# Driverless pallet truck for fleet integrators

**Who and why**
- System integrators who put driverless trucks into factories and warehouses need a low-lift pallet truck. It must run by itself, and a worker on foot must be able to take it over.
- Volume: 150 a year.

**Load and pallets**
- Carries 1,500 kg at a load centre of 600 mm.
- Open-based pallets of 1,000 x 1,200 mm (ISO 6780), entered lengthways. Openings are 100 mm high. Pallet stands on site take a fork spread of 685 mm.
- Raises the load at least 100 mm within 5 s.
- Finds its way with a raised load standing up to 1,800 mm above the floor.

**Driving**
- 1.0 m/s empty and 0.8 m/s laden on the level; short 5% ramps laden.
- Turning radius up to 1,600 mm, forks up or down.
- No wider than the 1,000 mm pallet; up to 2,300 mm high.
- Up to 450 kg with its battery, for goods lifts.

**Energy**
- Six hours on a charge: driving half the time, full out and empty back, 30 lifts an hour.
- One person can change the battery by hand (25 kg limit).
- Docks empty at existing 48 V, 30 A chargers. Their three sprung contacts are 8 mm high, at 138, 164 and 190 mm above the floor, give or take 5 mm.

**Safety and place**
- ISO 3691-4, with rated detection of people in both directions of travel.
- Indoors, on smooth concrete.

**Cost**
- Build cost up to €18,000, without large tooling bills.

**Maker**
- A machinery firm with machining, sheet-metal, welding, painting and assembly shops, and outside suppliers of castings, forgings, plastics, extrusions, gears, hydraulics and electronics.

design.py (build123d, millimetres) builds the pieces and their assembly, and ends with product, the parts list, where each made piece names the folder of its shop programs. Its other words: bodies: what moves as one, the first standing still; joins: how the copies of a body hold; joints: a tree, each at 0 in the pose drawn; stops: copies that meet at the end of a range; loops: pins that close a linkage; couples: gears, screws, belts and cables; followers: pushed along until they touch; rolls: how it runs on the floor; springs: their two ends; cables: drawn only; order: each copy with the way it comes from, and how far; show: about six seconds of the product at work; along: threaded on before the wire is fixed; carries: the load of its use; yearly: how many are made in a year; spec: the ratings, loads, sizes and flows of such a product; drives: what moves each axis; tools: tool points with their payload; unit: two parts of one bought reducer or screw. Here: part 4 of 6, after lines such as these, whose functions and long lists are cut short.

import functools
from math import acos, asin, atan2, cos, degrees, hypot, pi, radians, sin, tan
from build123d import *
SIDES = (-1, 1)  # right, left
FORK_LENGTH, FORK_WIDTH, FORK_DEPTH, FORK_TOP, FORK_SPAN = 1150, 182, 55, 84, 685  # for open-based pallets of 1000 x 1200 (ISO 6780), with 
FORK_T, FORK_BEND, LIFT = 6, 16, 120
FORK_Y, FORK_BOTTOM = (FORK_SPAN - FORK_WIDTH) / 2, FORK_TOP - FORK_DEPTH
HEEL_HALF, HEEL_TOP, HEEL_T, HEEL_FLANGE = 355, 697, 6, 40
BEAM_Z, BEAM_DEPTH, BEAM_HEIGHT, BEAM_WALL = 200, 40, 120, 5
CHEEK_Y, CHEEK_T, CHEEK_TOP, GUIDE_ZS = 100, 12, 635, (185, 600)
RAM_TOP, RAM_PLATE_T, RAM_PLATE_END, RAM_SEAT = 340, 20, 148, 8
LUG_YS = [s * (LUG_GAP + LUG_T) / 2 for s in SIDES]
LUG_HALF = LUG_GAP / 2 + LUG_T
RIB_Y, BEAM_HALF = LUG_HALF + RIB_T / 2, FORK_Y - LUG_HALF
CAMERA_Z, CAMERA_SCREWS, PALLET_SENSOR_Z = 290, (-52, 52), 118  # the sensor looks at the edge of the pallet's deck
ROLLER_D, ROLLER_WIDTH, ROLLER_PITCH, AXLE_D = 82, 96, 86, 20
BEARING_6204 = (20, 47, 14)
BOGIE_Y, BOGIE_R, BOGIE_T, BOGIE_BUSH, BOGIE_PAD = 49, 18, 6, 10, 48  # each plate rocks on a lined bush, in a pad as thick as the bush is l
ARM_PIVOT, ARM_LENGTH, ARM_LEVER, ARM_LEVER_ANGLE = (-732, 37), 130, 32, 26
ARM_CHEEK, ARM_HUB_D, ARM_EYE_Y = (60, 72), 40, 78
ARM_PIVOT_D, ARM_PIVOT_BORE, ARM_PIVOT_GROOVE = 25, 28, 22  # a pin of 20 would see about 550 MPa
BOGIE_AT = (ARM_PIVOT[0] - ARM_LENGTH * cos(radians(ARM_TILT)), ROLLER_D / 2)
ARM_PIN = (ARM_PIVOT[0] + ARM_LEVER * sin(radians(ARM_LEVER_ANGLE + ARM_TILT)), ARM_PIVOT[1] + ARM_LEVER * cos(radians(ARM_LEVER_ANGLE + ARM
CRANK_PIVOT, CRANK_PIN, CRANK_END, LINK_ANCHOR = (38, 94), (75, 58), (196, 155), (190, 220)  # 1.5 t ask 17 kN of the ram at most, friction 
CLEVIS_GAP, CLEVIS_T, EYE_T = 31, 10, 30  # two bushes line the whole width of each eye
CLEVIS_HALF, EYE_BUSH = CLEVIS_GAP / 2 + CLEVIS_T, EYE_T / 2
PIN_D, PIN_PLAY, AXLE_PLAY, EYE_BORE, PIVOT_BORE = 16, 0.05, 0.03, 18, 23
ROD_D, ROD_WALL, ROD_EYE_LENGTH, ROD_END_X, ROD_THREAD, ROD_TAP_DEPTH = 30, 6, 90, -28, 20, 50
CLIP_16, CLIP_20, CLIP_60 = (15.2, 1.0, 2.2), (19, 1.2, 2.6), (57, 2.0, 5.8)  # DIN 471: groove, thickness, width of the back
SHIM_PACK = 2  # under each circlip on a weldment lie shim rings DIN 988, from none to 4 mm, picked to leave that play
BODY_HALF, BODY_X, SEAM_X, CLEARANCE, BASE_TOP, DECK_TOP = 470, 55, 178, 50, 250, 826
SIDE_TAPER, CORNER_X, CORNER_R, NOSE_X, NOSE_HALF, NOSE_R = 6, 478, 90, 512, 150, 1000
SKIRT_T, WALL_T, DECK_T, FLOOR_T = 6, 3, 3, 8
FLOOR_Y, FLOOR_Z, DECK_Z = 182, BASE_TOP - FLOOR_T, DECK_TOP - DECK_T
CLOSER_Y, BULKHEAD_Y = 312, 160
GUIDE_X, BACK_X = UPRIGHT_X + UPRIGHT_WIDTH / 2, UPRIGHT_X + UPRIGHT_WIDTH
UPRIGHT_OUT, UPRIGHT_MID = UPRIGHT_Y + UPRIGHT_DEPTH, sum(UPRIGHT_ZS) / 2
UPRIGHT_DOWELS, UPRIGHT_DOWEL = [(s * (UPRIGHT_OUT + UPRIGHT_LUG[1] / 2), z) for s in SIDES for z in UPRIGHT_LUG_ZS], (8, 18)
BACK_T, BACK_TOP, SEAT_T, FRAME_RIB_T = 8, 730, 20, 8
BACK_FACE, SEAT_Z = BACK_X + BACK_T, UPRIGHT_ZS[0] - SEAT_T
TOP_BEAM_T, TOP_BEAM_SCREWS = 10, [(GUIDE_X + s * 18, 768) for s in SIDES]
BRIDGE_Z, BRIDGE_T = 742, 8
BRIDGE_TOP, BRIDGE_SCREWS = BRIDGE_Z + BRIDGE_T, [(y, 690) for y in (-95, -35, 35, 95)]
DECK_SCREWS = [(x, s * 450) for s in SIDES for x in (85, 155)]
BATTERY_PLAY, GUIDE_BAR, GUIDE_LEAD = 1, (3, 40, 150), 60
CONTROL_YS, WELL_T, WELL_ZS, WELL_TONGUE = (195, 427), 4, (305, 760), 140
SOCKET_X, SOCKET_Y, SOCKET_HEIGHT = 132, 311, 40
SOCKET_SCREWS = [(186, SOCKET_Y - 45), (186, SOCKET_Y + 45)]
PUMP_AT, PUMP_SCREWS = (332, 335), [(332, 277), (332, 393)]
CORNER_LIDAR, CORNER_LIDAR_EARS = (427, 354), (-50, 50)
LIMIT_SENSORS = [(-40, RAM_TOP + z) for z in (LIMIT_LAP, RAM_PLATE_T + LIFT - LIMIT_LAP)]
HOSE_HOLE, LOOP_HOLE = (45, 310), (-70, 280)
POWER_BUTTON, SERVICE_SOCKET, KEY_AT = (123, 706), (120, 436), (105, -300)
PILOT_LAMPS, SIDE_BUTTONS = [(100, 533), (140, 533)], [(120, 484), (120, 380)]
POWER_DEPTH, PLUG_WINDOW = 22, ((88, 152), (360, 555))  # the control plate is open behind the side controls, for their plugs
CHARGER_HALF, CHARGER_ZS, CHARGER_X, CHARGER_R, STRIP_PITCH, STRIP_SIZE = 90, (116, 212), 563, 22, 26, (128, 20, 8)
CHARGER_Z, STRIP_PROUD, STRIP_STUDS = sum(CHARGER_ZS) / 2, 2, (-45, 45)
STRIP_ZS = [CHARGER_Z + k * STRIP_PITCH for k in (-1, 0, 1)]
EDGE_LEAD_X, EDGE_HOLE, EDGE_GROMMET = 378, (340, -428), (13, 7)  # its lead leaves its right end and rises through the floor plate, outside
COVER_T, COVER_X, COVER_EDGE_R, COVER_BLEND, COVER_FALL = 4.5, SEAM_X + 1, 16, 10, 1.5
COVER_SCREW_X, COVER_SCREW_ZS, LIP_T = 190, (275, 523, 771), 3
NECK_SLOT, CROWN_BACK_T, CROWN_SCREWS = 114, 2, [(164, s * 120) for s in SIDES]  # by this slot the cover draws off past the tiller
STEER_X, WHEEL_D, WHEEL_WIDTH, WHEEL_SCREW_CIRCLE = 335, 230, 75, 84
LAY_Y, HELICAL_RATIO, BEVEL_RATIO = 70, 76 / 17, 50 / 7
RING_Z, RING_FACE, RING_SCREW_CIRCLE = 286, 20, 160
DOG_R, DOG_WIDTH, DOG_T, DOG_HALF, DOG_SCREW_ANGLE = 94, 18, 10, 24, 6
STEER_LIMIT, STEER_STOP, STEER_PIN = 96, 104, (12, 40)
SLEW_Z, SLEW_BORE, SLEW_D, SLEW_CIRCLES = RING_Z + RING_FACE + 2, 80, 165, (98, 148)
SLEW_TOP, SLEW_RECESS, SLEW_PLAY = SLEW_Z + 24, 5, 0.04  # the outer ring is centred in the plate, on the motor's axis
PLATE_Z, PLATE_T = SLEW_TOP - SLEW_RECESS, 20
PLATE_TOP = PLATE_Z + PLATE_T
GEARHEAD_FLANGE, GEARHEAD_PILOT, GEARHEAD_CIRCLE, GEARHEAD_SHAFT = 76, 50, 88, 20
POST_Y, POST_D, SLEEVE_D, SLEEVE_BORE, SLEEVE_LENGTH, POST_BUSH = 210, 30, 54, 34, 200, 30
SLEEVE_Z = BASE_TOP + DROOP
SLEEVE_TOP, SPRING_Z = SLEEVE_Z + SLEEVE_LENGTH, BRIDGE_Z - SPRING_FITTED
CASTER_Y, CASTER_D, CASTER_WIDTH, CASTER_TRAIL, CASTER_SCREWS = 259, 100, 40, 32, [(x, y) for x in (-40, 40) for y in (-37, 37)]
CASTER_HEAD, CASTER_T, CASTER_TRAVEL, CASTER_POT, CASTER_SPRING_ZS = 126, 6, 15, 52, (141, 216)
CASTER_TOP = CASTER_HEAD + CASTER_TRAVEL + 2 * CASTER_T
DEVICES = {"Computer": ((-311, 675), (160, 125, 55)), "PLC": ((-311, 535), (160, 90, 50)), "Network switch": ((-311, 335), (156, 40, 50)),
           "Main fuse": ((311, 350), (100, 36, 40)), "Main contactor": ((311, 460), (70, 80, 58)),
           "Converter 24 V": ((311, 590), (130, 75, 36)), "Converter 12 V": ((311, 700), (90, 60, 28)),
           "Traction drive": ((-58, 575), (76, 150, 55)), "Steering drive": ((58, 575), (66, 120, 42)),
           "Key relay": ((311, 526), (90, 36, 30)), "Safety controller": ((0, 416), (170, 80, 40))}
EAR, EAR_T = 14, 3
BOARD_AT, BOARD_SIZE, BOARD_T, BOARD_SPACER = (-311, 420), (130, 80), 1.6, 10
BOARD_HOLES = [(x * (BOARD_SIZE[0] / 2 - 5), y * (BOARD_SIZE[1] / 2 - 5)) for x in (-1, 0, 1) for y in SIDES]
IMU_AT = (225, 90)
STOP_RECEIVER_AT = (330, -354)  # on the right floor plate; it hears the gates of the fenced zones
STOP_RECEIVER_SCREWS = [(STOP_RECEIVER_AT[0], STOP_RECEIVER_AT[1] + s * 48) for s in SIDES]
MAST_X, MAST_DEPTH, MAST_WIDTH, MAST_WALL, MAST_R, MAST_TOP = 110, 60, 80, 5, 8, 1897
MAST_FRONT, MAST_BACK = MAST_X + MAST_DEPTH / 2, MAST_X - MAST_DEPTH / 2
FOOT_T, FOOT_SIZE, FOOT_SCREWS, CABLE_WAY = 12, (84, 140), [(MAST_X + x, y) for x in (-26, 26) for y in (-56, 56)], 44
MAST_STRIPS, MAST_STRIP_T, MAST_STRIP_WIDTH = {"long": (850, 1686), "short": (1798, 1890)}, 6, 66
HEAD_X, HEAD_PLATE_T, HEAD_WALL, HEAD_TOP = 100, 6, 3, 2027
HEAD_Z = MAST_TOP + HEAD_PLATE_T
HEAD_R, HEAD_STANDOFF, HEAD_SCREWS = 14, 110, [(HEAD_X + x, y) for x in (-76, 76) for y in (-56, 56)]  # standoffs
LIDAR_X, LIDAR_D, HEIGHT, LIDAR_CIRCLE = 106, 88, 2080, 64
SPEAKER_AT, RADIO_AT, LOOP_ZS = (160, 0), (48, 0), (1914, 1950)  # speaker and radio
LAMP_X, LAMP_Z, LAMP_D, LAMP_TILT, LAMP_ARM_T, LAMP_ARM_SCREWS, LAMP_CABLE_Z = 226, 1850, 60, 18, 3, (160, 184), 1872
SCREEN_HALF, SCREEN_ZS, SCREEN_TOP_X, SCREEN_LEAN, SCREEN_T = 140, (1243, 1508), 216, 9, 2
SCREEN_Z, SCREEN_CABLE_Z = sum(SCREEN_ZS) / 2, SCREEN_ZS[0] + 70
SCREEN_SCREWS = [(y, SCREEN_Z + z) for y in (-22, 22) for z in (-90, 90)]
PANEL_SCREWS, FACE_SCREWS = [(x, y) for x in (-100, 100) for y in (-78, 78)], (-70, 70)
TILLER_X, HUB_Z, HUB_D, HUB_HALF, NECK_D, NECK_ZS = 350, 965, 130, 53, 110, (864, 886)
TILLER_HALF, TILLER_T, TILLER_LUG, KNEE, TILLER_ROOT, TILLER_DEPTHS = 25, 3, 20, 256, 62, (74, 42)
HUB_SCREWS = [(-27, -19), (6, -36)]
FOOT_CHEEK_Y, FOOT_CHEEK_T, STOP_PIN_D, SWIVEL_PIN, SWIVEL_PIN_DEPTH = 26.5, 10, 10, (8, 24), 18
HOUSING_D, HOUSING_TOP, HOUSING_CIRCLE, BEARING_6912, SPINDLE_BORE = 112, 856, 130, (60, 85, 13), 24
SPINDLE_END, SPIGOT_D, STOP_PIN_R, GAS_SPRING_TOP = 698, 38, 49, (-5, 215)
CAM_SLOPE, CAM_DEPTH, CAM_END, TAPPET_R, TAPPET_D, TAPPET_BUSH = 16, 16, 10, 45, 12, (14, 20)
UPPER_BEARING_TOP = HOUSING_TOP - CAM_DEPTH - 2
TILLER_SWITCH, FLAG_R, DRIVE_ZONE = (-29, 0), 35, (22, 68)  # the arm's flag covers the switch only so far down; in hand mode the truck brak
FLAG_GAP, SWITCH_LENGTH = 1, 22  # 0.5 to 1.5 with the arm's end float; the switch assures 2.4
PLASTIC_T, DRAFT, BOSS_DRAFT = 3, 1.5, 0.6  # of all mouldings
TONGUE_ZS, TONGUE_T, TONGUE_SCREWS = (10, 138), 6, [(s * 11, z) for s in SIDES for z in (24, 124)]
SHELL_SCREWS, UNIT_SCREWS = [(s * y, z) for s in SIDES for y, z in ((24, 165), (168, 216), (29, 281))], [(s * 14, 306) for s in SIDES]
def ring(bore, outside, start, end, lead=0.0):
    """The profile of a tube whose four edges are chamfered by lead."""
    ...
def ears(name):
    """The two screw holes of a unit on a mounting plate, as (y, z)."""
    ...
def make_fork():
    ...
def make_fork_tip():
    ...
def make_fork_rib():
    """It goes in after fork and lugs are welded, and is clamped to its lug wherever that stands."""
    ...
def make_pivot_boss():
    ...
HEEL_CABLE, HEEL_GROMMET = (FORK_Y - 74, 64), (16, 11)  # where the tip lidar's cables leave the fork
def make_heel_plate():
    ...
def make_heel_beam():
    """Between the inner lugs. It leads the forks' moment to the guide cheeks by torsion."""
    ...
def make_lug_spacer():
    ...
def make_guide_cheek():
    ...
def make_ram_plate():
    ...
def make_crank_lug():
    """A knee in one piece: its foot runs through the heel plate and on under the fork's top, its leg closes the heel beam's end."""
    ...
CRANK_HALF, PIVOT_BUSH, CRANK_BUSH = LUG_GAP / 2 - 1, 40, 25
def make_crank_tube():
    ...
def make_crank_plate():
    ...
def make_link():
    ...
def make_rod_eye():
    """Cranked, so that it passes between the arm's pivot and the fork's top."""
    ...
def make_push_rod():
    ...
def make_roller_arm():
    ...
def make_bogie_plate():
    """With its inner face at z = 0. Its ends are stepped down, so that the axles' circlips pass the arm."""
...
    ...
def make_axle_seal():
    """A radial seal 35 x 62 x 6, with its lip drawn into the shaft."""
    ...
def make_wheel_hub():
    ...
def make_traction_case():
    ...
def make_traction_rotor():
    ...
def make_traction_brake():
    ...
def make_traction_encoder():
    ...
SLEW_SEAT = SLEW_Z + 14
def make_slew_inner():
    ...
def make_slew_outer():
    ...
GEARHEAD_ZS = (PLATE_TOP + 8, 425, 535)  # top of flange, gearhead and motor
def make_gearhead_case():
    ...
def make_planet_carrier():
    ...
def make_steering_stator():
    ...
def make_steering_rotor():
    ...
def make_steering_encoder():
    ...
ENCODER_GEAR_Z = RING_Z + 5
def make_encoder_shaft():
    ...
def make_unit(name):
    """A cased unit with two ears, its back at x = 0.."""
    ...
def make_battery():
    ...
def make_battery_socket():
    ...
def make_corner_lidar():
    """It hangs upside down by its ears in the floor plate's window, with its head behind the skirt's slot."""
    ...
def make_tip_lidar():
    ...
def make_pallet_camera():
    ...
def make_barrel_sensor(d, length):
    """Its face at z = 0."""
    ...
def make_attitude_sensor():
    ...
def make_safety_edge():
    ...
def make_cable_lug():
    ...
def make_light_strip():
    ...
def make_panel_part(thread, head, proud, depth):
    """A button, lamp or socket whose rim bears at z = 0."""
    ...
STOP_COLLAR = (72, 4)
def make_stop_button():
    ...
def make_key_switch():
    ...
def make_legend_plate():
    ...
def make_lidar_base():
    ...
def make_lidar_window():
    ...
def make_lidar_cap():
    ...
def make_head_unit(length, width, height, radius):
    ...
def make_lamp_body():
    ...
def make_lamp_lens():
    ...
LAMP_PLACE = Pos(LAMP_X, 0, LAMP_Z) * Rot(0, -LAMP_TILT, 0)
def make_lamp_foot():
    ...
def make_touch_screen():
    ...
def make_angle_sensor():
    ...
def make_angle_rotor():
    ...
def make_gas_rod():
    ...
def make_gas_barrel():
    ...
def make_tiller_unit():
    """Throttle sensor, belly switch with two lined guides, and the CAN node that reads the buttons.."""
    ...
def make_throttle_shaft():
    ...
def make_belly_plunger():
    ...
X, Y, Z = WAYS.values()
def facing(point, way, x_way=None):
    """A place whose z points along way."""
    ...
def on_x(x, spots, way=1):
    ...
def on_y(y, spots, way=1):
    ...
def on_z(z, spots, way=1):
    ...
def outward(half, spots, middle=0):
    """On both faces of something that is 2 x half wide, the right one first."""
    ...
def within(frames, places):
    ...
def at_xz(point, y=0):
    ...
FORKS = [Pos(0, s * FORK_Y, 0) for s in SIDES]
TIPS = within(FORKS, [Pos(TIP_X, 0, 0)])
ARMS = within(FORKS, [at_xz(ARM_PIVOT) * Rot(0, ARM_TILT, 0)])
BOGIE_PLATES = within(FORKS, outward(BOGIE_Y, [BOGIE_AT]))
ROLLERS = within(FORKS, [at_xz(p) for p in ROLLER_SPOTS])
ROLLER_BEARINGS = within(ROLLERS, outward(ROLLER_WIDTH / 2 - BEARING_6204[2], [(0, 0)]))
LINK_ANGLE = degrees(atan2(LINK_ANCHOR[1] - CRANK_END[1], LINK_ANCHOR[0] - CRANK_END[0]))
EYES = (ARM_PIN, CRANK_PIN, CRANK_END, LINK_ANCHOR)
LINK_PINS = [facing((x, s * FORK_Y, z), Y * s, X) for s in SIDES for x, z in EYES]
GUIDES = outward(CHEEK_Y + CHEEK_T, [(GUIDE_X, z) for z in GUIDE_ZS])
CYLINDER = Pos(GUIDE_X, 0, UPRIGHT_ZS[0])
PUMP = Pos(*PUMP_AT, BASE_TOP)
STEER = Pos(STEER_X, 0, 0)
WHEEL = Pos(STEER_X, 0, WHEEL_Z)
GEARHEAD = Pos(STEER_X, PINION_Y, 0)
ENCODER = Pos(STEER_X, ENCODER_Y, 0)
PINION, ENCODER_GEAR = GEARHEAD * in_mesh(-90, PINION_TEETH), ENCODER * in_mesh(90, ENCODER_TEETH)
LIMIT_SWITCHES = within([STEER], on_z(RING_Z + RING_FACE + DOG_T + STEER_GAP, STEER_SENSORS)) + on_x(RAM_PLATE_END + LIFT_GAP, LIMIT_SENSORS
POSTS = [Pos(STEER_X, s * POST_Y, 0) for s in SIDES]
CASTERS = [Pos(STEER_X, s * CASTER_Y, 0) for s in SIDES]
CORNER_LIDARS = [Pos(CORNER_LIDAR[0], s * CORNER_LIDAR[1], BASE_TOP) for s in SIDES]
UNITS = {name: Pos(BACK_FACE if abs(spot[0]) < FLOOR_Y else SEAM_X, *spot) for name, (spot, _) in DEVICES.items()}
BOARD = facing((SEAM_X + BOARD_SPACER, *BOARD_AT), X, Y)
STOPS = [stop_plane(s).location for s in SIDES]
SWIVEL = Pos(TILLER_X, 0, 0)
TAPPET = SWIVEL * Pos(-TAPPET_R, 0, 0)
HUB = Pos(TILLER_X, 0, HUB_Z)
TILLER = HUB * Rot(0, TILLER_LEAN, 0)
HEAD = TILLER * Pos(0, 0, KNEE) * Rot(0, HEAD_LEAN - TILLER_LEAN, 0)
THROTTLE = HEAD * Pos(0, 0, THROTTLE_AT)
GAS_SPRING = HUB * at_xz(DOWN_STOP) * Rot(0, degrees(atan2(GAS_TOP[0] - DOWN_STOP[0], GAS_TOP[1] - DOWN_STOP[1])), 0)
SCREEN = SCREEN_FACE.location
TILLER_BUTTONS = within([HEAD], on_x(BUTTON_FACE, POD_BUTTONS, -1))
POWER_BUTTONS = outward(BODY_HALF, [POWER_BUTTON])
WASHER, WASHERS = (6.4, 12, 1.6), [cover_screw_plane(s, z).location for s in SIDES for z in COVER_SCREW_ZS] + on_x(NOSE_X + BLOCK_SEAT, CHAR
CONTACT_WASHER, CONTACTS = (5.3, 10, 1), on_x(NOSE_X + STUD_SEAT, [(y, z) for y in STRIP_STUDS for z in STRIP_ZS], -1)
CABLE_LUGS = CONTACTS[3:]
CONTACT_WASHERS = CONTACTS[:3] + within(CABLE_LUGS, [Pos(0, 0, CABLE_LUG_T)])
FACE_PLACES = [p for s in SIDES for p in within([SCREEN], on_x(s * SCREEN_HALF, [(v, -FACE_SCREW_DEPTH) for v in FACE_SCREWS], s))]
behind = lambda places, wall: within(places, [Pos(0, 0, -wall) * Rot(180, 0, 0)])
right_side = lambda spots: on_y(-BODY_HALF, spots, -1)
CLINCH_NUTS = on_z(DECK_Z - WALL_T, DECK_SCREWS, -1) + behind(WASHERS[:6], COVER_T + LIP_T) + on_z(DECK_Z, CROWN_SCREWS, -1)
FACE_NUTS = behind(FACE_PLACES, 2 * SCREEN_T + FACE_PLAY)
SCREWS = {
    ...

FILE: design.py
    "Post head screw": ("ISO4762", 12, 30, within(POSTS, on_z(BRIDGE_TOP, [(0, 0)]))),
    "Caster screw": ("ISO4762", 8, 16, within(CASTERS, on_z(CASTER_TOP - CASTER_T, CASTER_SCREWS, -1))),
    "Pump screw": ("ISO4762", 8, 16, on_z(BASE_TOP + 6, PUMP_SCREWS)),
    "Socket screw": ("ISO4762", 6, 10, on_z(BASE_TOP + 4, SOCKET_SCREWS)),
    "Corner lidar screw": ("ISO4762", 5, 12, within(CORNER_LIDARS, on_z(4, [(0, y) for y in CORNER_LIDAR_EARS]))),
    "Unit screw": ("ISO4762", 4, 8, [p for name in DEVICES if name != "Safety controller" for p in on_x(UNITS[name].position.X + EAR_T, ears(name))]),
    "Controller screw": ("ISO4762", 4, 8, on_x(BACK_FACE + EAR_T, ears("Safety controller"))),
    "Board screw": ("ISO4762", 3, 6, within([BOARD], on_z(BOARD_T, BOARD_HOLES))),
    "Attitude sensor screw": ("ISO4762", 4, 10, on_z(BRIDGE_TOP + 3, IMU_SCREWS)),
    "Stop receiver screw": ("ISO4762", 4, 8, on_z(BASE_TOP + 3, STOP_RECEIVER_SCREWS)),
    "Charging block screw": ("ISO4762", 6, 30, within(WASHERS[6:], [Pos(0, 0, WASHER[2])])),
    "Charging strip screw": ("ISO4762", 5, 16, within(CONTACT_WASHERS, [Pos(0, 0, CONTACT_WASHER[2])])),
    "Deck screw": ("ISO7380", 6, 12, on_z(DECK_TOP, DECK_SCREWS)),
    "Crown screw": ("ISO7380", 6, 10, on_z(DECK_TOP + CROWN_BACK_T, CROWN_SCREWS)),
    "Cover screw": ("ISO7380", 6, 16, within(WASHERS[:6], [Pos(0, 0, WASHER[2])])),
    "Wheel screw": ("ISO4762", 10, 25, within([WHEEL], on_y(WHEEL_WEB[0], WHEEL_SCREWS, -1))),
    "Ring gear screw": ("ISO10642", 8, 30, within([STEER], on_z(RING_Z + RING_FACE, RING_SCREWS))),
    "Dog screw": ("ISO4762", 8, 25, within([STEER], on_z(RING_Z + RING_FACE + DOG_T, DOG_SCREWS))),
    "Inner ring screw": ("ISO4762", 6, 25, within([STEER], on_z(SLEW_SEAT, SLEW_SCREWS[0]))),
    "Outer ring screw": ("ISO4762", 6, 30, within([STEER], on_z(PLATE_TOP, SLEW_SCREWS[1]))),
    "Motor screw": ("ISO4762", 8, 25, within([STEER], on_z(MOTOR_ZS[0], MOTOR_SCREWS))),
    "Gearhead screw": ("ISO4762", 6, 20, within([GEARHEAD], on_z(GEARHEAD_ZS[0], GEARHEAD_SCREWS))),
    "Encoder screw": ("ISO4762", 4, 12, within([ENCODER], on_z(PLATE_TOP + 4, ENCODER_SCREWS))),
    "Pinion set screw": ("ISO4026", 6, 8, within([PINION], on_x(0.01 - GEARHEAD_SHAFT / 2 - 8, [(0, RING_Z + RING_FACE + PINION_HUB[1] - 8)], -1))),
    "Encoder set screw": ("ISO4026", 4, 8, within([ENCODER_GEAR], on_x(-4.5 - 8, [(0, ENCODER_GEAR_Z + ENCODER_FACE + ENCODER_HUB[1] - 6)], -1))),
    "Mast screw": ("ISO4762", 10, 25, on_z(MAST_Z, FOOT_SCREWS)),
    "Mast strip screw": ("ISO10642", 5, 12, on_x(MAST_BACK - MAST_STRIP_T, STRIP_SCREWS, -1)),
    "Head screw": ("ISO7380", 5, 12, on_z(MAST_TOP, HEAD_SCREWS, -1)),
    "Head unit screw": ("ISO4762", 4, 8, on_z(HEAD_Z + 3, HEAD_UNIT_SCREWS)),
    "Lidar screw": ("ISO4762", 4, 10, on_z(HEAD_TOP - HEAD_WALL, LIDAR_SCREWS, -1)),
    "Lamp arm screw": ("ISO7380", 5, 8, on_z(MAST_TOP - LAMP_ARM_T, [(x, 0) for x in LAMP_ARM_SCREWS], -1)),
    "Lamp screw": ("ISO7380", 6, 12, on_z(MAST_TOP, [(LAMP_X, 0)])),
    "Screen case screw": ("ISO7380", 5, 8, on_x(MAST_FRONT + SCREEN_T, SCREEN_SCREWS)),
    "Screen face screw": ("ISO7380", 4, 8, FACE_PLACES),
    "Panel screw": ("ISO7380", 4, 10, within([SCREEN], on_z(0, PANEL_SCREWS))),
    "Housing screw": ("ISO4762", 8, 20, on_z(BRIDGE_TOP + HOUSING_FLANGE[1], HOUSING_SCREWS)),
    "Angle sensor screw": ("ISO4762", 4, 10, on_z(BRIDGE_Z - 3, ANGLE_SENSOR_SCREWS, -1)),
    "Angle set screw": ("ISO4026", 4, 8, within([SWIVEL], on_x(SPIGOT_D / 2 - 0.02 + 8, [(0, SPINDLE_END + 8)]))),
    "Hub screw": ("ISO7380", 5, 25, within([HUB], outward(HUB_HALF, HUB_SCREWS))),
    "Tongue screw": ("ISO4762", 5, 10, within([HEAD], on_x(TONGUE_T + PLASTIC_T, TONGUE_SCREWS))),
    "Tiller unit screw": ("ISO4762", 5, 12, within([HEAD], on_x(UNIT_FACE + PLASTIC_T, UNIT_SCREWS))),
    "Shell screw": ("TAPPING", 4.2, 13, within([HEAD], on_x(PLASTIC_T, SHELL_SCREWS))),
    "Wing screw": ("ISO4762", 4, 12, within([THROTTLE], outward(WING_YS[1] - 5, [(0, 0)]))),
}


def screws(name):
    *size, places = SCREWS[name]
    return copies(places, make_screw(*size))


def copies(places, piece):
    return [place * piece for place in places]


if __name__ == "__main__":
    assembly = Compound(children=[
        Pos() * make_skirt(),  # Skirt-1
        Pos(0, 0, FLOOR_Z) * make_right_floor(),  # Right floor-1
        Pos(0, 0, FLOOR_Z) * make_left_floor(),  # Left floor-1
        *copies([Pos(0, s * (FLOOR_Y + FRAME_RIB_T / 2), 0) for s in SIDES], make_frame_rib()),  # Frame rib
        Pos(CORNER_X, 0, 0) * make_cable_guard(),  # Cable guard-1
        Pos(BACK_X, 0, 0) * make_back_plate(),  # Back plate-1
        Pos(0, 0, SEAT_Z) * make_cylinder_seat(),  # Cylinder seat-1
        *copies([Pos(BODY_X, s * (BODY_HALF - SKIRT_T + CLOSER_Y) / 2, CLEARANCE) for s in SIDES], make_base_closer()),  # Base closer
        *copies([at_xz(LINK_ANCHOR, y) for s in SIDES for y in clevis_ys(s)], make_link_lug()),  # Link lug
        *copies([CASTERS[0] * Pos(0, 0, CASTER_TOP) * Rot(0, 0, 180), CASTERS[1] * Pos(0, 0, CASTER_TOP)], make_caster_bracket()),  # Caster bracket
        Pos() * make_right_wall(),  # Right wall-1
        Pos() * make_left_wall(),  # Left wall-1
        *copies([Pos(0, 0, COVER_SCREW_ZS[1]) * Rot(a, 0, 0) for a in (180, 0)], make_cover_lip()),  # Cover lip
        Pos() * make_control_plate(),  # Control plate-1
        Pos() * make_battery_well(),  # Battery well-1
        *copies([Pos(x, SOCKET_Y, WELL_ZS[0]) * Rot(0, 0, a) * Pos(GUIDE_BAR[0] / 2, 0, 0) for x, a in ((BODY_X + WALL_T, 0), (SEAM_X - WELL_T, 180))], make_battery_guide()),  # Battery guide
        *copies([Pos(GUIDE_X, s * UPRIGHT_OUT, UPRIGHT_MID) * Rot(90 + 90 * s, 0, 0) for s in SIDES], make_upright()),  # Upright
        *copies([Pos(BACK_X, y, z) for y, z in UPRIGHT_DOWELS], make_upright_lug()),  # Upright lug
        *copies(on_x(BACK_FACE, UPRIGHT_DOWELS, -1), make_dowel(*UPRIGHT_DOWEL)),  # Upright dowel
        Pos() * make_top_beam(),  # Top beam-1
        *copies(outward(UPRIGHT_OUT, [(GUIDE_X, TOP_BEAM_SCREWS[0][1])]), make_beam_shim()),  # Beam shim
        Pos() * make_deck(),  # Deck-1
        Pos() * make_bridge(),  # Bridge-1
        Pos() * make_cover(),  # Cover-1
        Pos() * make_crown_back(),  # Crown back-1
        Pos() * make_data_plate(),  # Data plate-1
        Pos(NOSE_X, 0, CHARGER_Z) * make_charging_block(),  # Charging block-1
        *copies(on_x(CHARGER_X + STRIP_PROUD - STRIP_SIZE[2], [(0, z) for z in STRIP_ZS]), make_charging_strip()),  # Charging strip
        *copies(CONTACTS, round_part(ring(CONTACT_WASHER[0], CONTACT_SLEEVE_D, NOSE_X + STUD_SEAT - CHARGER_X - STRIP_PROUD + STRIP_SIZE[2], 0))),  # Contact sleeve
        *copies(CABLE_LUGS, make_cable_lug()),  # Cable lug
        *copies(CONTACT_WASHERS, round_part(ring(*CONTACT_WASHER[:2], 0, CONTACT_WASHER[2]))),  # Contact washer

        *copies(FORKS, make_fork()),  # Fork
        *copies(TIPS, make_fork_tip()),  # Fork tip
        *copies(within(FORKS, [Pos(0, s * RIB_Y, 0) for s in SIDES]), make_fork_rib()),  # Fork rib
        *copies([f * facing((ARM_PIVOT[0], s * (FORK_WIDTH / 2 - FORK_T), ARM_PIVOT[1]), Y * -s, -Z) for f in FORKS for s in SIDES], make_pivot_boss()),  # Pivot boss
        Pos() * make_heel_plate(),  # Heel plate-1
        Pos(HEEL_T + BEAM_DEPTH / 2, 0, BEAM_Z) * make_heel_beam(),  # Heel beam-1
        *copies([Pos(0, s * (CHEEK_Y + CHEEK_T / 2), 0) for s in SIDES], make_guide_cheek()),  # Guide cheek
        Pos(0, 0, RAM_TOP) * make_ram_plate(),  # Ram plate-1
        *copies(within(FORKS, [Pos(0, y, 0) for y in LUG_YS]), make_crank_lug()),  # Crank lug
        *copies(within(FORKS, [Pos(HEEL_T + BEAM_DEPTH / 2, 0, BEAM_Z)]), make_lug_spacer()),  # Lug spacer
        *copies(GUIDES, make_guide_stud()),  # Guide stud
        *copies(GUIDES, make_guide_roller()),  # Guide roller
        *copies(behind(GUIDES, CHEEK_T), make_nut(AXLE_D, 30, 10)),  # Guide nut
        CYLINDER * make_cylinder_barrel(),  # Cylinder barrel-1
        CYLINDER * make_ram(),  # Ram-1
        CYLINDER * Pos(0, 0, RAM_END) * round_part(ring(13, 24, 0, RAM_SEAT, 0.5)),  # Ram seat-1
        PUMP * make_pump_tank(),  # Pump tank-1
        PUMP * make_pump_manifold(),  # Pump manifold-1
        PUMP * make_pump_motor(),  # Pump motor-1

        *copies(within(FORKS, on_y(0, [CRANK_PIVOT])), make_crank_tube()),  # Crank tube
        *copies([at_xz(CRANK_PIVOT, y) for s in SIDES for y in clevis_ys(s)], make_crank_plate()),  # Crank plate
        on_y(0, [CRANK_PIVOT])[0] * make_long_shaft(),  # Long shaft-1
        *copies(outward(FORK_Y + LUG_HALF, [CRANK_PIVOT]), round_part(ring(AXLE_D, 28, 0, SHIM_PACK))),  # Shaft shim
        *copies(outward(SHAFT_HALF + 0.05, [CRANK_PIVOT]), make_circlip(CLIP_20)),  # Shaft circlip
        *copies(within(FORKS, [at_xz(CRANK_END) * Rot(0, -LINK_ANGLE, 0)]), make_link()),  # Link
        *copies(within(FORKS, [at_xz(ARM_PIN)]), make_rod_eye()),  # Rod eye
        *copies(within(FORKS, on_x(ROD_END_X, [(0, CRANK_PIN[1])], -1)), make_push_rod()),  # Push rod
        *copies(within(FORKS, on_x(ROD_END_X, [(0, CRANK_PIN[1])])), make_nut(ROD_THREAD, 30, 10)),  # Lock nut
        *copies(within(FORKS, [at_xz(CRANK_PIN)]), make_rod_end()),  # Rod end
        *copies(ARMS, make_roller_arm()),  # Roller arm
        *copies(within(FORKS, on_y(0, [ARM_PIVOT])), make_arm_pivot()),  # Arm pivot
        *copies(within(FORKS, outward(BOGIE_PIN_Y, [BOGIE_AT])), make_bogie_pin()),  # Bogie pin
        *copies(BOGIE_PLATES, make_bogie_plate()),  # Bogie plate
        *copies(behind(BOGIE_PLATES, 0), make_plain_bush(AXLE_D + 0.04, PIVOT_BORE, BOGIE_BUSH)),  # Bogie bush
        *copies(within(ROLLERS, on_y(0, [(0, 0)])), make_roller_axle()),  # Roller axle
        *copies(within(ROLLERS, on_y(0, [(0, 0)])), make_roller_spacer()),  # Roller spacer
        *copies(ROLLERS, make_roller_hub()),  # Roller hub
        *copies(ROLLERS, make_tyre(ROLLER_HUB_D, ROLLER_D, ROLLER_WIDTH, 4)),  # Roller tyre
        *copies(ROLLER_BEARINGS, make_inner_ring(BEARING_6204, 28.6)),  # Roller inner ring
        *copies(ROLLER_BEARINGS, make_outer_ring(BEARING_6204, 28.6)),  # Roller outer ring
        *copies(within(ROLLERS, outward(ROLLER_WIDTH / 2, [(0, 0)])), round_part(ring(AXLE_D, 28, 0, 1))),  # Roller shim
        *copies(within(ROLLERS, outward(AXLE_HALF + 0.05, [(0, 0)])), make_circlip(CLIP_20)),  # Axle circlip
        *copies(LINK_PINS, make_link_pin()),  # Link pin
        *copies(behind(LINK_PINS, CLEVIS_HALF), round_part(ring(PIN_D, 22, 0, SHIM_PACK))),  # Pin shim
        *copies(behind(LINK_PINS, PIN_GROOVE + 0.05), make_circlip(CLIP_16)),  # Pin circlip
        *copies(within(FORKS, [p for eye in EYES for p in outward(EYE_T / 2, [eye])]), make_plain_bush(PIN_D + 0.04, EYE_BORE, EYE_BUSH)),  # Eye bush
        *copies(within(FORKS, outward(ARM_CHEEK[1], [ARM_PIVOT])), make_plain_bush(ARM_PIVOT_D + 0.04, ARM_PIVOT_BORE, PIVOT_BUSH)),  # Pivot bush
        *copies(within(FORKS, outward(CRANK_HALF, [CRANK_PIVOT])), make_plain_bush(AXLE_D + 0.04, PIVOT_BORE, CRANK_BUSH)),  # Crank bush

        *copies(within(POSTS, [Pos(0, 0, BASE_TOP)]), make_guide_post()),  # Guide post
        STEER * Pos(0, 0, PLATE_Z) * make_drive_plate(),  # Drive plate-1
        *copies(within(POSTS, [Pos(0, 0, SLEEVE_Z)]), make_sleeve()),  # Sleeve
        *copies(within(POSTS, on_z(SLEEVE_Z, [(0, 0)], -1) + on_z(SLEEVE_TOP, [(0, 0)])), make_plain_bush(POST_D + 0.08, SLEEVE_BORE, POST_BUSH)),  # Post bush
        *copies(within(POSTS, [Pos(0, 0, SLEEVE_TOP)]), make_bump_tube()),  # Bump tube
        *copies(within(POSTS, [Pos(0, 0, SPRING_Z)]), make_spring_seat()),  # Spring seat
        *copies(within(POSTS, [Pos(0, 0, SPRING_Z)]), make_suspension_spring()),  # Suspension spring
        STEER * make_slew_outer(),  # Slewing outer ring-1
        STEER * make_slew_inner(),  # Slewing inner ring-1
        STEER * Pos(0, 0, RING_Z) * make_ring_gear(),  # Ring gear-1
        STEER * Pos(0, 0, RING_Z + RING_FACE) * make_steering_dog(),  # Steering dog-1
        *copies(within([STEER], on_z(PLATE_TOP, STEER_PINS, -1)), make_dowel(*STEER_PIN)),  # Steering stop
        STEER * make_gear_case(),  # Gear case-1
        STEER * make_input_pinion(),  # Input pinion-1
        STEER * make_input_coupling(),  # Input coupling-1
        STEER * Pos(0, LAY_Y, 0) * make_lay_shaft(),  # Lay shaft-1
        WHEEL * make_wheel_axle(),  # Wheel axle-1

        *copies([STEER * Pos(0, 0, z) for z in INPUT_BEARINGS], round_part(ring(35, 55, 0, 10, 0.6))),  # Input bearing
        *copies([STEER * Pos(0, LAY_Y, z) for z in LAY_BEARINGS], round_part(ring(20, 47, 0, 14, 1))),  # Lay bearing
        *copies([WHEEL * on_y(y, [(0, 0)])[0] for y in AXLE_BEARINGS], round_part(ring(35, 62, 0, 18, 1))),  # Taper bearing
        WHEEL * on_y(41, [(0, 0)])[0] * make_axle_seal(),  # Axle seal-1
        WHEEL * make_wheel_hub(),  # Wheel hub-1
        WHEEL * make_tyre(WHEEL_RIM_D, WHEEL_D, WHEEL_WIDTH, 6),  # Drive tyre-1
        STEER * make_traction_case(),  # Traction motor case-1
        STEER * round_part(ring(56, 94, PLATE_TOP + 28, MOTOR_ZS[1] - 26, 4)),  # Traction stator-1
        STEER * make_traction_rotor(),  # Traction rotor-1
        *copies([STEER * Pos(0, 0, z) for z in (PLATE_TOP + 8, MOTOR_ZS[1] - 20)], round_part(ring(20, 47, 0, 14, 1))),  # Motor bearing
        STEER * make_traction_brake(),  # Traction brake-1
        STEER * make_traction_encoder(),  # Traction encoder-1
        GEARHEAD * make_gearhead_case(),  # Gearhead case-1
        PINION * make_planet_carrier(),  # Planet carrier-1
        GEARHEAD * make_steering_stator(),  # Steering stator-1
        GEARHEAD * make_steering_rotor(),  # Steering rotor-1
        PINION * Pos(0, 0, RING_Z) * make_steering_pinion(),  # Steering pinion-1
        ENCODER * make_steering_encoder(),  # Steering encoder-1
        ENCODER_GEAR * make_encoder_shaft(),  # Encoder shaft-1
        ENCODER_GEAR * Pos(0, 0, ENCODER_GEAR_Z) * make_encoder_gear(),  # Encoder gear-1
        *copies(LIMIT_SWITCHES, make_barrel_sensor(12, 48)),  # Limit switch
        *copies(within([STEER], on_z(PLATE_TOP, STEER_SENSORS)) + on_x(BACK_FACE, LIMIT_SENSORS) + on_x(HEEL_T, [(0, PALLET_SENSOR_Z)]), make_nut(12, 18, 6)),  # Sensor nut
        *copies(CASTERS, make_caster_plate()),  # Caster plate
        *copies(CASTERS, make_caster_plunger()),  # Caster plunger
        *copies(within(CASTERS, [Pos(0, 0, CASTER_SPRING_ZS[0])]), round_part(ring(19.5, 28.5, 0, CASTER_SPRING_ZS[1] - CASTER_SPRING_ZS[0]))),  # Caster spring
        *copies(CASTERS, make_caster_fork()),  # Caster fork
        *copies(within(CASTERS, [Pos(-CASTER_TRAIL, 0, CASTER_D / 2)]), make_tyre(12.1, CASTER_D, CASTER_WIDTH, 5)),  # Caster wheel

        Pos() * make_battery(),  # Battery-1
        Pos() * make_battery_socket(),  # Battery socket-1
        UNITS["Computer"] * make_unit("Computer"),  # Computer-1
        UNITS["PLC"] * make_unit("PLC"),  # PLC-1
        UNITS["Network switch"] * make_unit("Network switch"),  # Network switch-1
        UNITS["Main fuse"] * make_unit("Main fuse"),  # Main fuse-1
        UNITS["Main contactor"] * make_unit("Main contactor"),  # Main contactor-1
        UNITS["Converter 24 V"] * make_unit("Converter 24 V"),  # Converter 24 V-1
        UNITS["Converter 12 V"] * make_unit("Converter 12 V"),  # Converter 12 V-1
        UNITS["Traction drive"] * make_unit("Traction drive"),  # Traction drive-1
        UNITS["Steering drive"] * make_unit("Steering drive"),  # Steering drive-1
        UNITS["Key relay"] * make_unit("Key relay"),  # Key relay-1
        UNITS["Safety controller"] * make_unit("Safety controller"),  # Safety controller-1
        BOARD * make_relay_board(),  # Relay board-1
        *copies(within([BOARD], on_z(-BOARD_SPACER, BOARD_HOLES)), make_spacer(3, 5.5, BOARD_SPACER)),  # Board spacer
        Pos(*IMU_AT, BRIDGE_TOP) * make_attitude_sensor(),  # Attitude sensor-1
        Pos(*STOP_RECEIVER_AT, BASE_TOP) * make_head_unit(60, 80, 40, 4),  # Stop receiver-1
        *copies(CORNER_LIDARS, make_corner_lidar()),  # Corner lidar
        *copies(TIPS, make_tip_lidar()),  # Tip lidar
        Pos(HEEL_T, 0, CAMERA_Z) * make_pallet_camera(),  # Pallet camera-1
        on_x(0.5, [(0, PALLET_SENSOR_Z)])[0] * make_barrel_sensor(12, 36),  # Pallet sensor-1
        *copies(on_x(BACK_X, [HOSE_HOLE, LOOP_HOLE]), make_grommet(36, 31, BACK_T)),  # Large grommet
        *copies(on_x(0, [(s * HEEL_CABLE[0], HEEL_CABLE[1]) for s in SIDES]), make_grommet(*HEEL_GROMMET, HEEL_T)),  # Heel grommet
        *copies(on_x(NOSE_X - SKIRT_T, [(0, z) for z in STRIP_ZS]), make_grommet(13, 7, SKIRT_T)),  # Skirt grommet
        Pos(*EDGE_HOLE, FLOOR_Z) * make_grommet(*EDGE_GROMMET, FLOOR_T),  # Edge grommet-1
        on_x(MAST_FRONT - MAST_WALL, [(0, LAMP_CABLE_Z)])[0] * make_grommet(13, 5, MAST_WALL),  # Mast grommet-1
        on_x(MAST_FRONT - MAST_WALL, [(0, SCREEN_CABLE_Z)])[0] * make_grommet(24, 20, MAST_WALL),  # Screen grommet-1
        Pos(MAST_X, 0, DECK_Z - TOP_BEAM_T) * make_grommet(CABLE_WAY, 38, TOP_BEAM_T),  # Beam grommet-1
        Pos(MAST_X, 0, MAST_TOP) * make_grommet(CABLE_WAY, 38, HEAD_PLATE_T),  # Head grommet-1
        Pos() * make_safety_edge(),  # Safety edge-1
        Pos() * make_light_strip(),  # Light strip-1
        *copies(STOPS, round_part(ring(22.5, STOP_COLLAR[0], 0, STOP_COLLAR[1], 1))),  # Stop collar
        *copies(within(STOPS, [Pos(0, 0, STOP_COLLAR[1])]), make_stop_button()),  # Stop button
        *copies(POWER_BUTTONS, make_panel_part(22, 36, 9, POWER_DEPTH)),  # Power button
        *copies(outward(BODY_HALF, [(POWER_BUTTON[0] + 2, POWER_BUTTON[1] - 30)]), make_legend_plate()),  # Legend plate
        right_side([SERVICE_SOCKET])[0] * make_panel_part(22, 32, 6, 26),  # Service socket-1
        *copies(right_side(SIDE_BUTTONS), make_panel_part(16, 19, 4, 26)),  # Side button
        *copies(right_side(PILOT_LAMPS), make_panel_part(8, 12, 3, 22)),  # Pilot lamp
        Pos(*KEY_AT, DECK_TOP) * make_key_switch(),  # Key switch-1
        *copies(behind(STOPS, COVER_T) + behind(POWER_BUTTONS + right_side([SERVICE_SOCKET]) + [Pos(*KEY_AT, DECK_TOP)], WALL_T), make_nut(22, 27, 6)),  # Panel nut 22
        *copies(behind(right_side(SIDE_BUTTONS), WALL_T), make_nut(16, 19, 3)),  # Panel nut 16
        *copies(behind(TILLER_BUTTONS, PLASTIC_T), make_nut(12, 14, 3)),  # Panel nut 12
        *copies(behind(right_side(PILOT_LAMPS), WALL_T), make_nut(8, 12, 4)),  # Panel nut 8

        Pos(MAST_X, 0, 0) * make_mast(),  # Mast-1
        Pos(MAST_X, 0, DECK_TOP) * make_mast_foot(),  # Mast foot-1
        Pos(MAST_BACK - MAST_STRIP_T, 0, 0) * make_long_strip(),  # Long strip-1
        Pos(MAST_BACK - MAST_STRIP_T, 0, 0) * make_short_strip(),  # Short strip-1
        Pos(0, 0, MAST_TOP) * make_head_plate(),  # Head plate-1
        Pos() * make_sensor_head(),  # Sensor head-1
        *copies(on_z(HEAD_Z + HEAD_STANDOFF, HEAD_SCREWS, -1), round_part(ring(5, 6, -8, 0))),  # Head insert
        *copies(on_z(HEAD_Z + HEAD_STANDOFF, HEAD_SCREWS, -1), make_spacer(5, 8, HEAD_STANDOFF)),  # Head standoff
        Pos(LIDAR_X, 0, HEAD_TOP) * make_lidar_base(),  # Lidar base-1
        Pos(LIDAR_X, 0, HEAD_TOP) * make_lidar_window(),  # Lidar window-1
        Pos(LIDAR_X, 0, HEAD_TOP) * make_lidar_cap(),  # Lidar cap-1
        Pos(*SPEAKER_AT, HEAD_Z) * make_head_unit(48, 76, 60, 16),  # Speaker-1
        Pos(*RADIO_AT, HEAD_Z) * make_head_unit(56, 80, 58, 4),  # Radio-1
        Pos(0, 0, MAST_TOP - LAMP_ARM_T) * make_lamp_arm(),  # Lamp arm-1
        Pos() * make_lamp_foot(),  # Lamp foot-1
        LAMP_PLACE * make_lamp_body(),  # Lamp body-1
        LAMP_PLACE * make_lamp_lens(),  # Lamp lens-1
        Pos() * make_screen_case(),  # Screen case-1
        SCREEN * make_screen_face(),  # Screen face-1
        SCREEN * make_touch_screen(),  # Touch screen-1

        SWIVEL * Pos(0, 0, BRIDGE_TOP) * make_tiller_housing(),  # Tiller housing-1
        SWIVEL * make_tiller_spindle(),  # Tiller spindle-1
        *copies([SWIVEL * Pos(0, 0, z) for z in (BRIDGE_TOP, UPPER_BEARING_TOP - BEARING_6912[2])], make_inner_ring(BEARING_6912, 72)),  # Spindle inner ring
        *copies([SWIVEL * Pos(0, 0, z) for z in (BRIDGE_TOP, UPPER_BEARING_TOP - BEARING_6912[2])], make_outer_ring(BEARING_6912, 72)),  # Spindle outer ring
        SWIVEL * Pos(0, 0, BRIDGE_TOP - 0.15 - CLIP_60[1]) * make_circlip(CLIP_60),  # Spindle circlip-1
        *copies(within([SWIVEL], on_z(NECK_ZS[0] + SWIVEL_PIN_DEPTH, SWIVEL_STOPS, -1) + on_z(HOUSING_TOP - SWIVEL_PIN_DEPTH, [(STOP_PIN_R, 0)])), make_dowel(*SWIVEL_PIN)),  # Swivel stop
        TAPPET * Pos(0, 0, CAM_Z) * make_tappet(),  # Tappet-1
        TAPPET * Pos(0, 0, NECK_ZS[0] + TAPPET_BUSH[1]) * make_plain_bush(TAPPET_D + 0.04, *TAPPET_BUSH),  # Tappet bush-1
        SWIVEL * make_angle_sensor(),  # Angle sensor-1
        SWIVEL * make_angle_rotor(),  # Angle rotor-1
        *copies([HUB * Pos(0, s * (FOOT_CHEEK_Y + FOOT_CHEEK_T / 2), 0) for s in SIDES], make_tiller_cheek()),  # Tiller cheek
        HUB * on_y(0, [(0, 0)])[0] * make_hinge_pin(),  # Hinge pin-1
        *copies(within([HUB], on_y(-35, [UP_STOP, DOWN_STOP])), make_dowel(STOP_PIN_D, 70)),  # Tiller stop
        HUB * on_y(TILLER_HALF + FLAG_GAP, [TILLER_SWITCH])[0] * make_barrel_sensor(8, SWITCH_LENGTH),  # Tiller switch-1
        HUB * on_y(CHEEK_FACE, [TILLER_SWITCH])[0] * make_nut(8, 13, 4),  # Switch nut-1
        HUB * make_right_hub_cover(),  # Right hub cover-1
        HUB * make_left_hub_cover(),  # Left hub cover-1
        TILLER * make_right_arm_half(),  # Right arm half-1
        TILLER * make_left_arm_half(),  # Left arm half-1
        TILLER * on_y(0, [(0, 0)])[0] * make_tiller_hub(),  # Tiller hub-1
        HUB * make_tiller_spur(),  # Tiller spur-1
        *copies(within([HUB], outward(TILLER_HALF, [(0, 0)])), make_tiller_bush()),  # Tiller bush
        TILLER * on_y(-TILLER_HALF, [GAS_SPRING_TOP])[0] * make_dowel(8, 2 * TILLER_HALF),  # Gas spring pin-1
        GAS_SPRING * make_gas_rod(),  # Gas spring rod-1
        GAS_SPRING * make_gas_barrel(),  # Gas spring barrel-1
        HEAD * make_tiller_tongue(),  # Tiller tongue-1
        HEAD * make_lower_head_shell(),  # Lower head shell-1
        HEAD * make_upper_head_shell(),  # Upper head shell-1
        HEAD * make_tiller_unit(),  # Tiller unit-1
        THROTTLE * make_throttle_shaft(),  # Throttle shaft-1
        *copies([THROTTLE * Rot(0, 0, a) for a in (180, 0)], make_throttle_wing()),  # Throttle wing
        HEAD * make_belly_plunger(),  # Belly plunger-1
        HEAD * Pos(0, 0, BELLY_Z) * make_belly_cap(),  # Belly cap-1
        *copies(TILLER_BUTTONS, make_panel_part(12, 20, 7, 20)),  # Tiller button

        *copies(WASHERS, round_part(ring(*WASHER[:2], 0, WASHER[2]))),  # Washer
        *copies(CLINCH_NUTS, make_clinch_nut(6)),  # Clinch nut
        *copies(FACE_NUTS, make_clinch_nut(4)),  # Face nut
        *screws("Pivot set screw"),  # Pivot set screw
        *screws("Bogie set screw"),  # Bogie set screw
        *screws("Tip lidar screw"),  # Tip lidar screw
        *screws("Camera screw"),  # Camera screw
        *screws("Ram screw"),  # Ram screw
        *screws("Cylinder screw"),  # Cylinder screw
        *screws("Upright screw"),  # Upright screw
        *screws("Top beam screw"),  # Top beam screw
        *screws("Bridge screw"),  # Bridge screw
        *screws("Post foot screw"),  # Post foot screw
        *screws("Post head screw"),  # Post head screw
        *screws("Caster screw"),  # Caster screw
        *screws("Pump screw"),  # Pump screw
        *screws("Socket screw"),  # Socket screw
        *screws("Corner lidar screw"),  # Corner lidar screw
        *screws("Unit screw"),  # Unit screw
        *screws("Controller screw"),  # Controller screw
        *screws("Board screw"),  # Board screw
        *screws("Attitude sensor screw"),  # Attitude sensor screw
        *screws("Stop receiver screw"),  # Stop receiver screw
        *screws("Charging block screw"),  # Charging block screw
        *screws("Charging strip screw"),  # Charging strip screw
        *screws("Deck screw"),  # Deck screw
        *screws("Crown screw"),  # Crown screw
        *screws("Cover screw"),  # Cover screw
        *screws("Wheel screw"),  # Wheel screw
        *screws("Ring gear screw"),  # Ring gear screw
        *screws("Dog screw"),  # Dog screw
        *screws("Inner ring screw"),  # Inner ring screw
        *screws("Outer ring screw"),  # Outer ring screw
        *screws("Motor screw"),  # Motor screw
        *screws("Gearhead screw"),  # Gearhead screw
        *screws("Encoder screw"),  # Encoder screw
        *screws("Pinion set screw"),  # Pinion set screw
        *screws("Encoder set screw"),  # Encoder set screw
        *screws("Mast screw"),  # Mast screw
        *screws("Mast strip screw"),  # Mast strip screw
        *screws("Head screw"),  # Head screw
        *screws("Head unit screw"),  # Head unit screw
        *screws("Lidar screw"),  # Lidar screw
        *screws("Lamp arm screw"),  # Lamp arm screw
        *screws("Lamp screw"),  # Lamp screw
        *screws("Screen case screw"),  # Screen case screw
        *screws("Screen face screw"),  # Screen face screw
        *screws("Panel screw"),  # Panel screw
        *screws("Housing screw"),  # Housing screw
        *screws("Angle sensor screw"),  # Angle sensor screw
        *screws("Angle set screw"),  # Angle set screw
        *screws("Hub screw"),  # Hub screw
        *screws("Tongue screw"),  # Tongue screw
        *screws("Tiller unit screw"),  # Tiller unit screw
        *screws("Shell screw"),  # Shell screw
        *screws("Wing screw"),  # Wing screw
    ])

# ---------------------------------------------------------------- pieces

BLACK, BRIGHT, ZINC = "#1c1d20 paint", "steel", "zinc steel"
DARK, GREY, ORANGE, RED, YELLOW = "#232427 plastic", "#8d9094 plastic", "#f0601e plastic", "#d8231b plastic", "#f2c318 plastic"
COARSE = {3: 0.5, 4: 0.7, 5: 0.8, 6: 1, 8: 1.25, 10: 1.5, 12: 1.75}


def made(material, finish, *names):
    return {name: {"folder": name.lower().replace(" ", "_"), "material": material, "finish": finish} for name in names}


def unit(name, finish, material, grams, *threads, **more):
    return {"bought": name, "finish": finish, "material": material, "grams": grams, **({"threads": sum(threads, [])} if threads else {}), **more}


def tapped(axis, d, start, end, spots=((0, 0),), pitch=None, male=False):
    point = lambda at, u, v: {"x": [at, u, v], "y": [u, at, v], "z": [u, v, at]}[axis]
    return [{"male": male, "d": d, "pitch": pitch or COARSE[d], "from": point(start, *spot), "to": point(end, *spot)} for spot in spots]


def threaded(d, pitch, start, end):
    return tapped("z", d, start, end, pitch=pitch, male=True)


GEARBOX = "vertical helical-bevel wheel gearbox 31.9:1, 250 N m, with floating input coupling"
TRACTION = "servo motor 48 V 0.9 kW 3000 rpm with spring brake 7 N m 24 V 25 W, and safety encoder (PL d) with two outputs"
GEARHEAD_UNIT = "servo motor 48 V 0.4 kW with encoder and planetary gearbox 35:1"
SLEWING = "sealed ball slewing bearing 80 x 165 x 24"
CYLINDER_UNIT = "single-acting hydraulic cylinder 40/28 x 120, 200 bar"
PUMP_UNIT = "hydraulic power pack 48 V 0.8 kW, 1 cc, with check, relief (16 MPa), lowering and pressure-compensated flow (5 L/min) valves, and filler breather"
CASTER = "spring-loaded swivel caster 100 x 40, polyurethane, preload 300 N, 30 N/mm, travel 15"
ROLLER, DRIVE_WHEEL = "load roller 82 x 96, polyurethane", "drive wheel 230 x 75, polyurethane"
GUIDE, STEER_ENCODER = "combined guide roller 62.5 with M20 stud and adjustable side roller", "multi-turn absolute safety encoder (PL d) 24 V with two outputs, shaft 10"
LIDAR, LAMP = "navigation lidar 60 m, 24 V 5 W", "red warning spot lamp 24 V 6 W"
ANGLE_SENSOR, GAS = "hollow-shaft angle sensor 24 V, bore 38", "gas spring 550 N, 18/8, damped on its way out"
TILLER_UNIT = "tiller switch unit 24 V CAN with sprung throttle shaft, and belly switch on two guide rods"
STOP_UNIT = "emergency stop button 22 mm, 2 NC, with yellow collar"
PLATED = ("Deck screw", "Crown screw", "Cover screw", "Hub screw", "Mast screw")

PIECES = {
    **made("mild steel S235", BLACK, "Skirt", "Right floor", "Left floor", "Frame rib", "Base closer", "Caster bracket", "Right wall", "Left wall", "Cover lip",
           "Control plate", "Battery well", "Battery guide", "Top beam", "Deck", "Bridge", "Drive plate", "Sleeve", "Mast", "Mast foot", "Head plate", "Lamp arm",
           "Screen case", "Tiller hub", "Tiller tongue"),
    **made("structural steel S355", BLACK, "Back plate", "Cylinder seat", "Link lug", "Upright", "Fork", "Fork rib", "Pivot boss", "Heel plate", "Heel beam", "Lug spacer",
           "Guide cheek", "Ram plate", "Crank lug", "Crank tube", "Crank plate", "Link", "Rod eye", "Push rod", "Bogie plate",
           "Tiller housing", "Tiller spindle", "Tiller cheek", "Tiller spur", "Right arm half", "Left arm half"),
    **made("mild steel S235", "#1f7fe0 paint", "Crown back"),
    **made("mild steel S235", "#55585c paint", "Screen face"),
    **made("mild steel S235", ZINC, "Bump tube", "Spring seat"),
    **made("mild steel S235", BRIGHT, "Roller spacer"),
    **made("cast steel", BLACK, "Fork tip", "Roller arm"),
    **made("alloy steel 42CrMo4", BRIGHT, "Roller axle", "Link pin", "Long shaft", "Arm pivot", "Bogie pin", "Tappet", "Hinge pin"),
    **made("hardened shaft steel", BRIGHT, "Guide post"),
    **made("alloy steel 42CrMo4", "blackened steel", "Ring gear", "Steering pinion"),
    **made("acetal (POM)", "white plastic", "Encoder gear"),
    **made("spring steel", BLACK, "Suspension spring"),
    **made("ABS", "#1f7fe0 plastic", "Cover"),
    **made("ABS", DARK, "Long strip", "Short strip", "Right hub cover", "Left hub cover"),
    **made("ABS", "#3c3f44 plastic", "Sensor head"),
    **made("PA6-GF30", DARK, "Lower head shell", "Upper head shell"),
    **made("ABS", ORANGE, "Throttle wing"),
    **made("PA12", RED, "Belly cap"),
    **made("ABS", "#2fa85a plastic", "Charging block"),
    **made("copper", "copper", "Charging strip"),
    **made("aluminium 5052-H32", "#e6e6e2 paint", "Data plate"),
    **made("FR4", "green", "Relay board"),
    **made("structural steel S355", BLACK, "Upright lug"),
    **made("mild steel S235", BLACK, "Cable guard"),
    **made("mild steel S235", ZINC, "Beam shim", "Steering dog"),

    "Guide stud": unit(GUIDE, BRIGHT, "steel", 290, threaded(AXLE_D, 1.5, -CHEEK_T - 12, -CHEEK_T + 2)),  # the small side roller in its tip is drawn as one with it
    "Guide roller": unit(GUIDE, BRIGHT, "steel", 300),
    "Upright dowel": {"bought": "ISO2338 8x18"},
    "Ram seat": unit("spherical washer and cup DIN 6319 C and D, for M12", "blackened steel", "steel", 19),  # the two are drawn as one
    "Guide nut": {"bought": "ISO4035 M20x1.5"},
    "Lock nut": {"bought": "ISO4035 M20x1.5"},
    "Rod end": unit("pallet truck rod end M20 x 1.5, grade 8.8, eye 18", ZINC, "steel", 440, tapped("x", ROD_THREAD, -30, ROD_END_X - CRANK_PIN[0] - 40, pitch=1.5, male=True)),
    "Cylinder barrel": unit(CYLINDER_UNIT, BLACK, "steel", 2900),
    "Ram": unit(CYLINDER_UNIT, "chrome", "steel", 1300, tapped("z", 12, RAM_END, RAM_END - 26)),
    "Pump tank": unit(PUMP_UNIT, "white plastic", "steel", 1500),
    "Pump manifold": unit(PUMP_UNIT, "aluminium", "aluminium", 2100),
    "Pump motor": unit(PUMP_UNIT, BLACK, "steel", 3600),
    "Roller hub": unit(ROLLER, BRIGHT, "steel", 1020),
    "Roller tyre": unit(ROLLER, "#c9c7bf plastic", "polyurethane", 280),
    "Roller inner ring": {"bought": "BEARING 6204"},
    "Roller outer ring": {"bought": "BEARING 6204"},
    "Roller shim": unit("shim ring DIN 988 20 x 28 x 1", BRIGHT, "steel", 2),
    "Shaft shim": unit("shim ring DIN 988 20 x 28 x 2", BRIGHT, "steel", 4.7),  # each pack is drawn as one ring
    "Pin shim": unit("shim ring DIN 988 16 x 22 x 2", BRIGHT, "steel", 2.8),
    "Axle circlip": unit("circlip DIN 471 20 x 1.2", "blackened steel", "spring steel", 1.2, flexible=True),
    "Shaft circlip": unit("circlip DIN 471 20 x 1.2", "blackened steel", "spring steel", 1.2, flexible=True),
    "Pin circlip": unit("circlip DIN 471 16 x 1", "blackened steel", "spring steel", 0.7, flexible=True),
    "Spindle circlip": unit("circlip DIN 471 60 x 2", "blackened steel", "spring steel", 13, flexible=True),
    "Eye bush": unit("steel bush 16/18 x 15, lined with bronze and PTFE", "bronze", "steel", 6),
    "Tiller bush": unit("flanged steel bush 16/18 x 12, lined with bronze and PTFE", "bronze", "steel", 7),
    "Pivot bush": unit("steel bush 25/28 x 40, lined with bronze and PTFE", "bronze", "steel", 38),
    "Crank bush": unit("steel bush 20/23 x 25, lined with bronze and PTFE", "bronze", "steel", 19),
    "Bogie bush": unit("steel bush 20/23 x 10, lined with bronze and PTFE", "bronze", "steel", 8),
    "Tappet bush": unit("steel bush 12/14 x 20, lined with bronze and PTFE", "bronze", "steel", 6),
    "Post bush": unit("steel bush 30/34 x 30, lined with bronze and PTFE", "bronze", "steel", 46),
    "Slewing outer ring": unit(SLEWING, BRIGHT, "steel", 1600, tapped("z", 6, SLEW_TOP, SLEW_Z + 3, SLEW_SCREWS[1])),
    "Slewing inner ring": unit(SLEWING, BRIGHT, "steel", 1000),
    "Gear case": unit(GEARBOX, "#4a4e54 paint", "cast iron", 13000, tapped("z", 8, RING_Z, RING_Z - 14, RING_SCREWS)),
    "Input pinion": unit(GEARBOX, BRIGHT, "steel", 350),
    "Input coupling": unit(GEARBOX, BRIGHT, "steel", 80),
    "Lay shaft": unit(GEARBOX, BRIGHT, "steel", 1750),
    "Wheel axle": unit(GEARBOX, BRIGHT, "steel", 3600, tapped("y", 10, WHEEL_WEB[1], 39, WHEEL_SCREWS)),
    "Input bearing": unit(GEARBOX, BRIGHT, "steel", 75),  # 6907
    "Lay bearing": unit(GEARBOX, BRIGHT, "steel", 105),  # 6204
    "Taper bearing": unit(GEARBOX, BRIGHT, "steel", 225),  # 32007
    "Axle seal": unit(GEARBOX, "black rubber", "rubber NBR", 8),
    "Wheel hub": unit(DRIVE_WHEEL, "#4a4e54 paint", "cast iron", 4300),
    "Drive tyre": unit(DRIVE_WHEEL, "#c9c7bf plastic", "polyurethane", 1150),
    "Traction motor case": unit(TRACTION, BLACK, "aluminium", 2000),
    "Traction stator": unit(TRACTION, "copper", "steel", 3600),
    "Traction rotor": unit(TRACTION, BRIGHT, "steel", 2400),
    "Motor bearing": unit(TRACTION, BRIGHT, "steel", 105),  # 6204
    "Traction brake": unit(TRACTION, ZINC, "steel", 1500),
    "Traction encoder": unit(TRACTION, DARK, "ABS", 120),
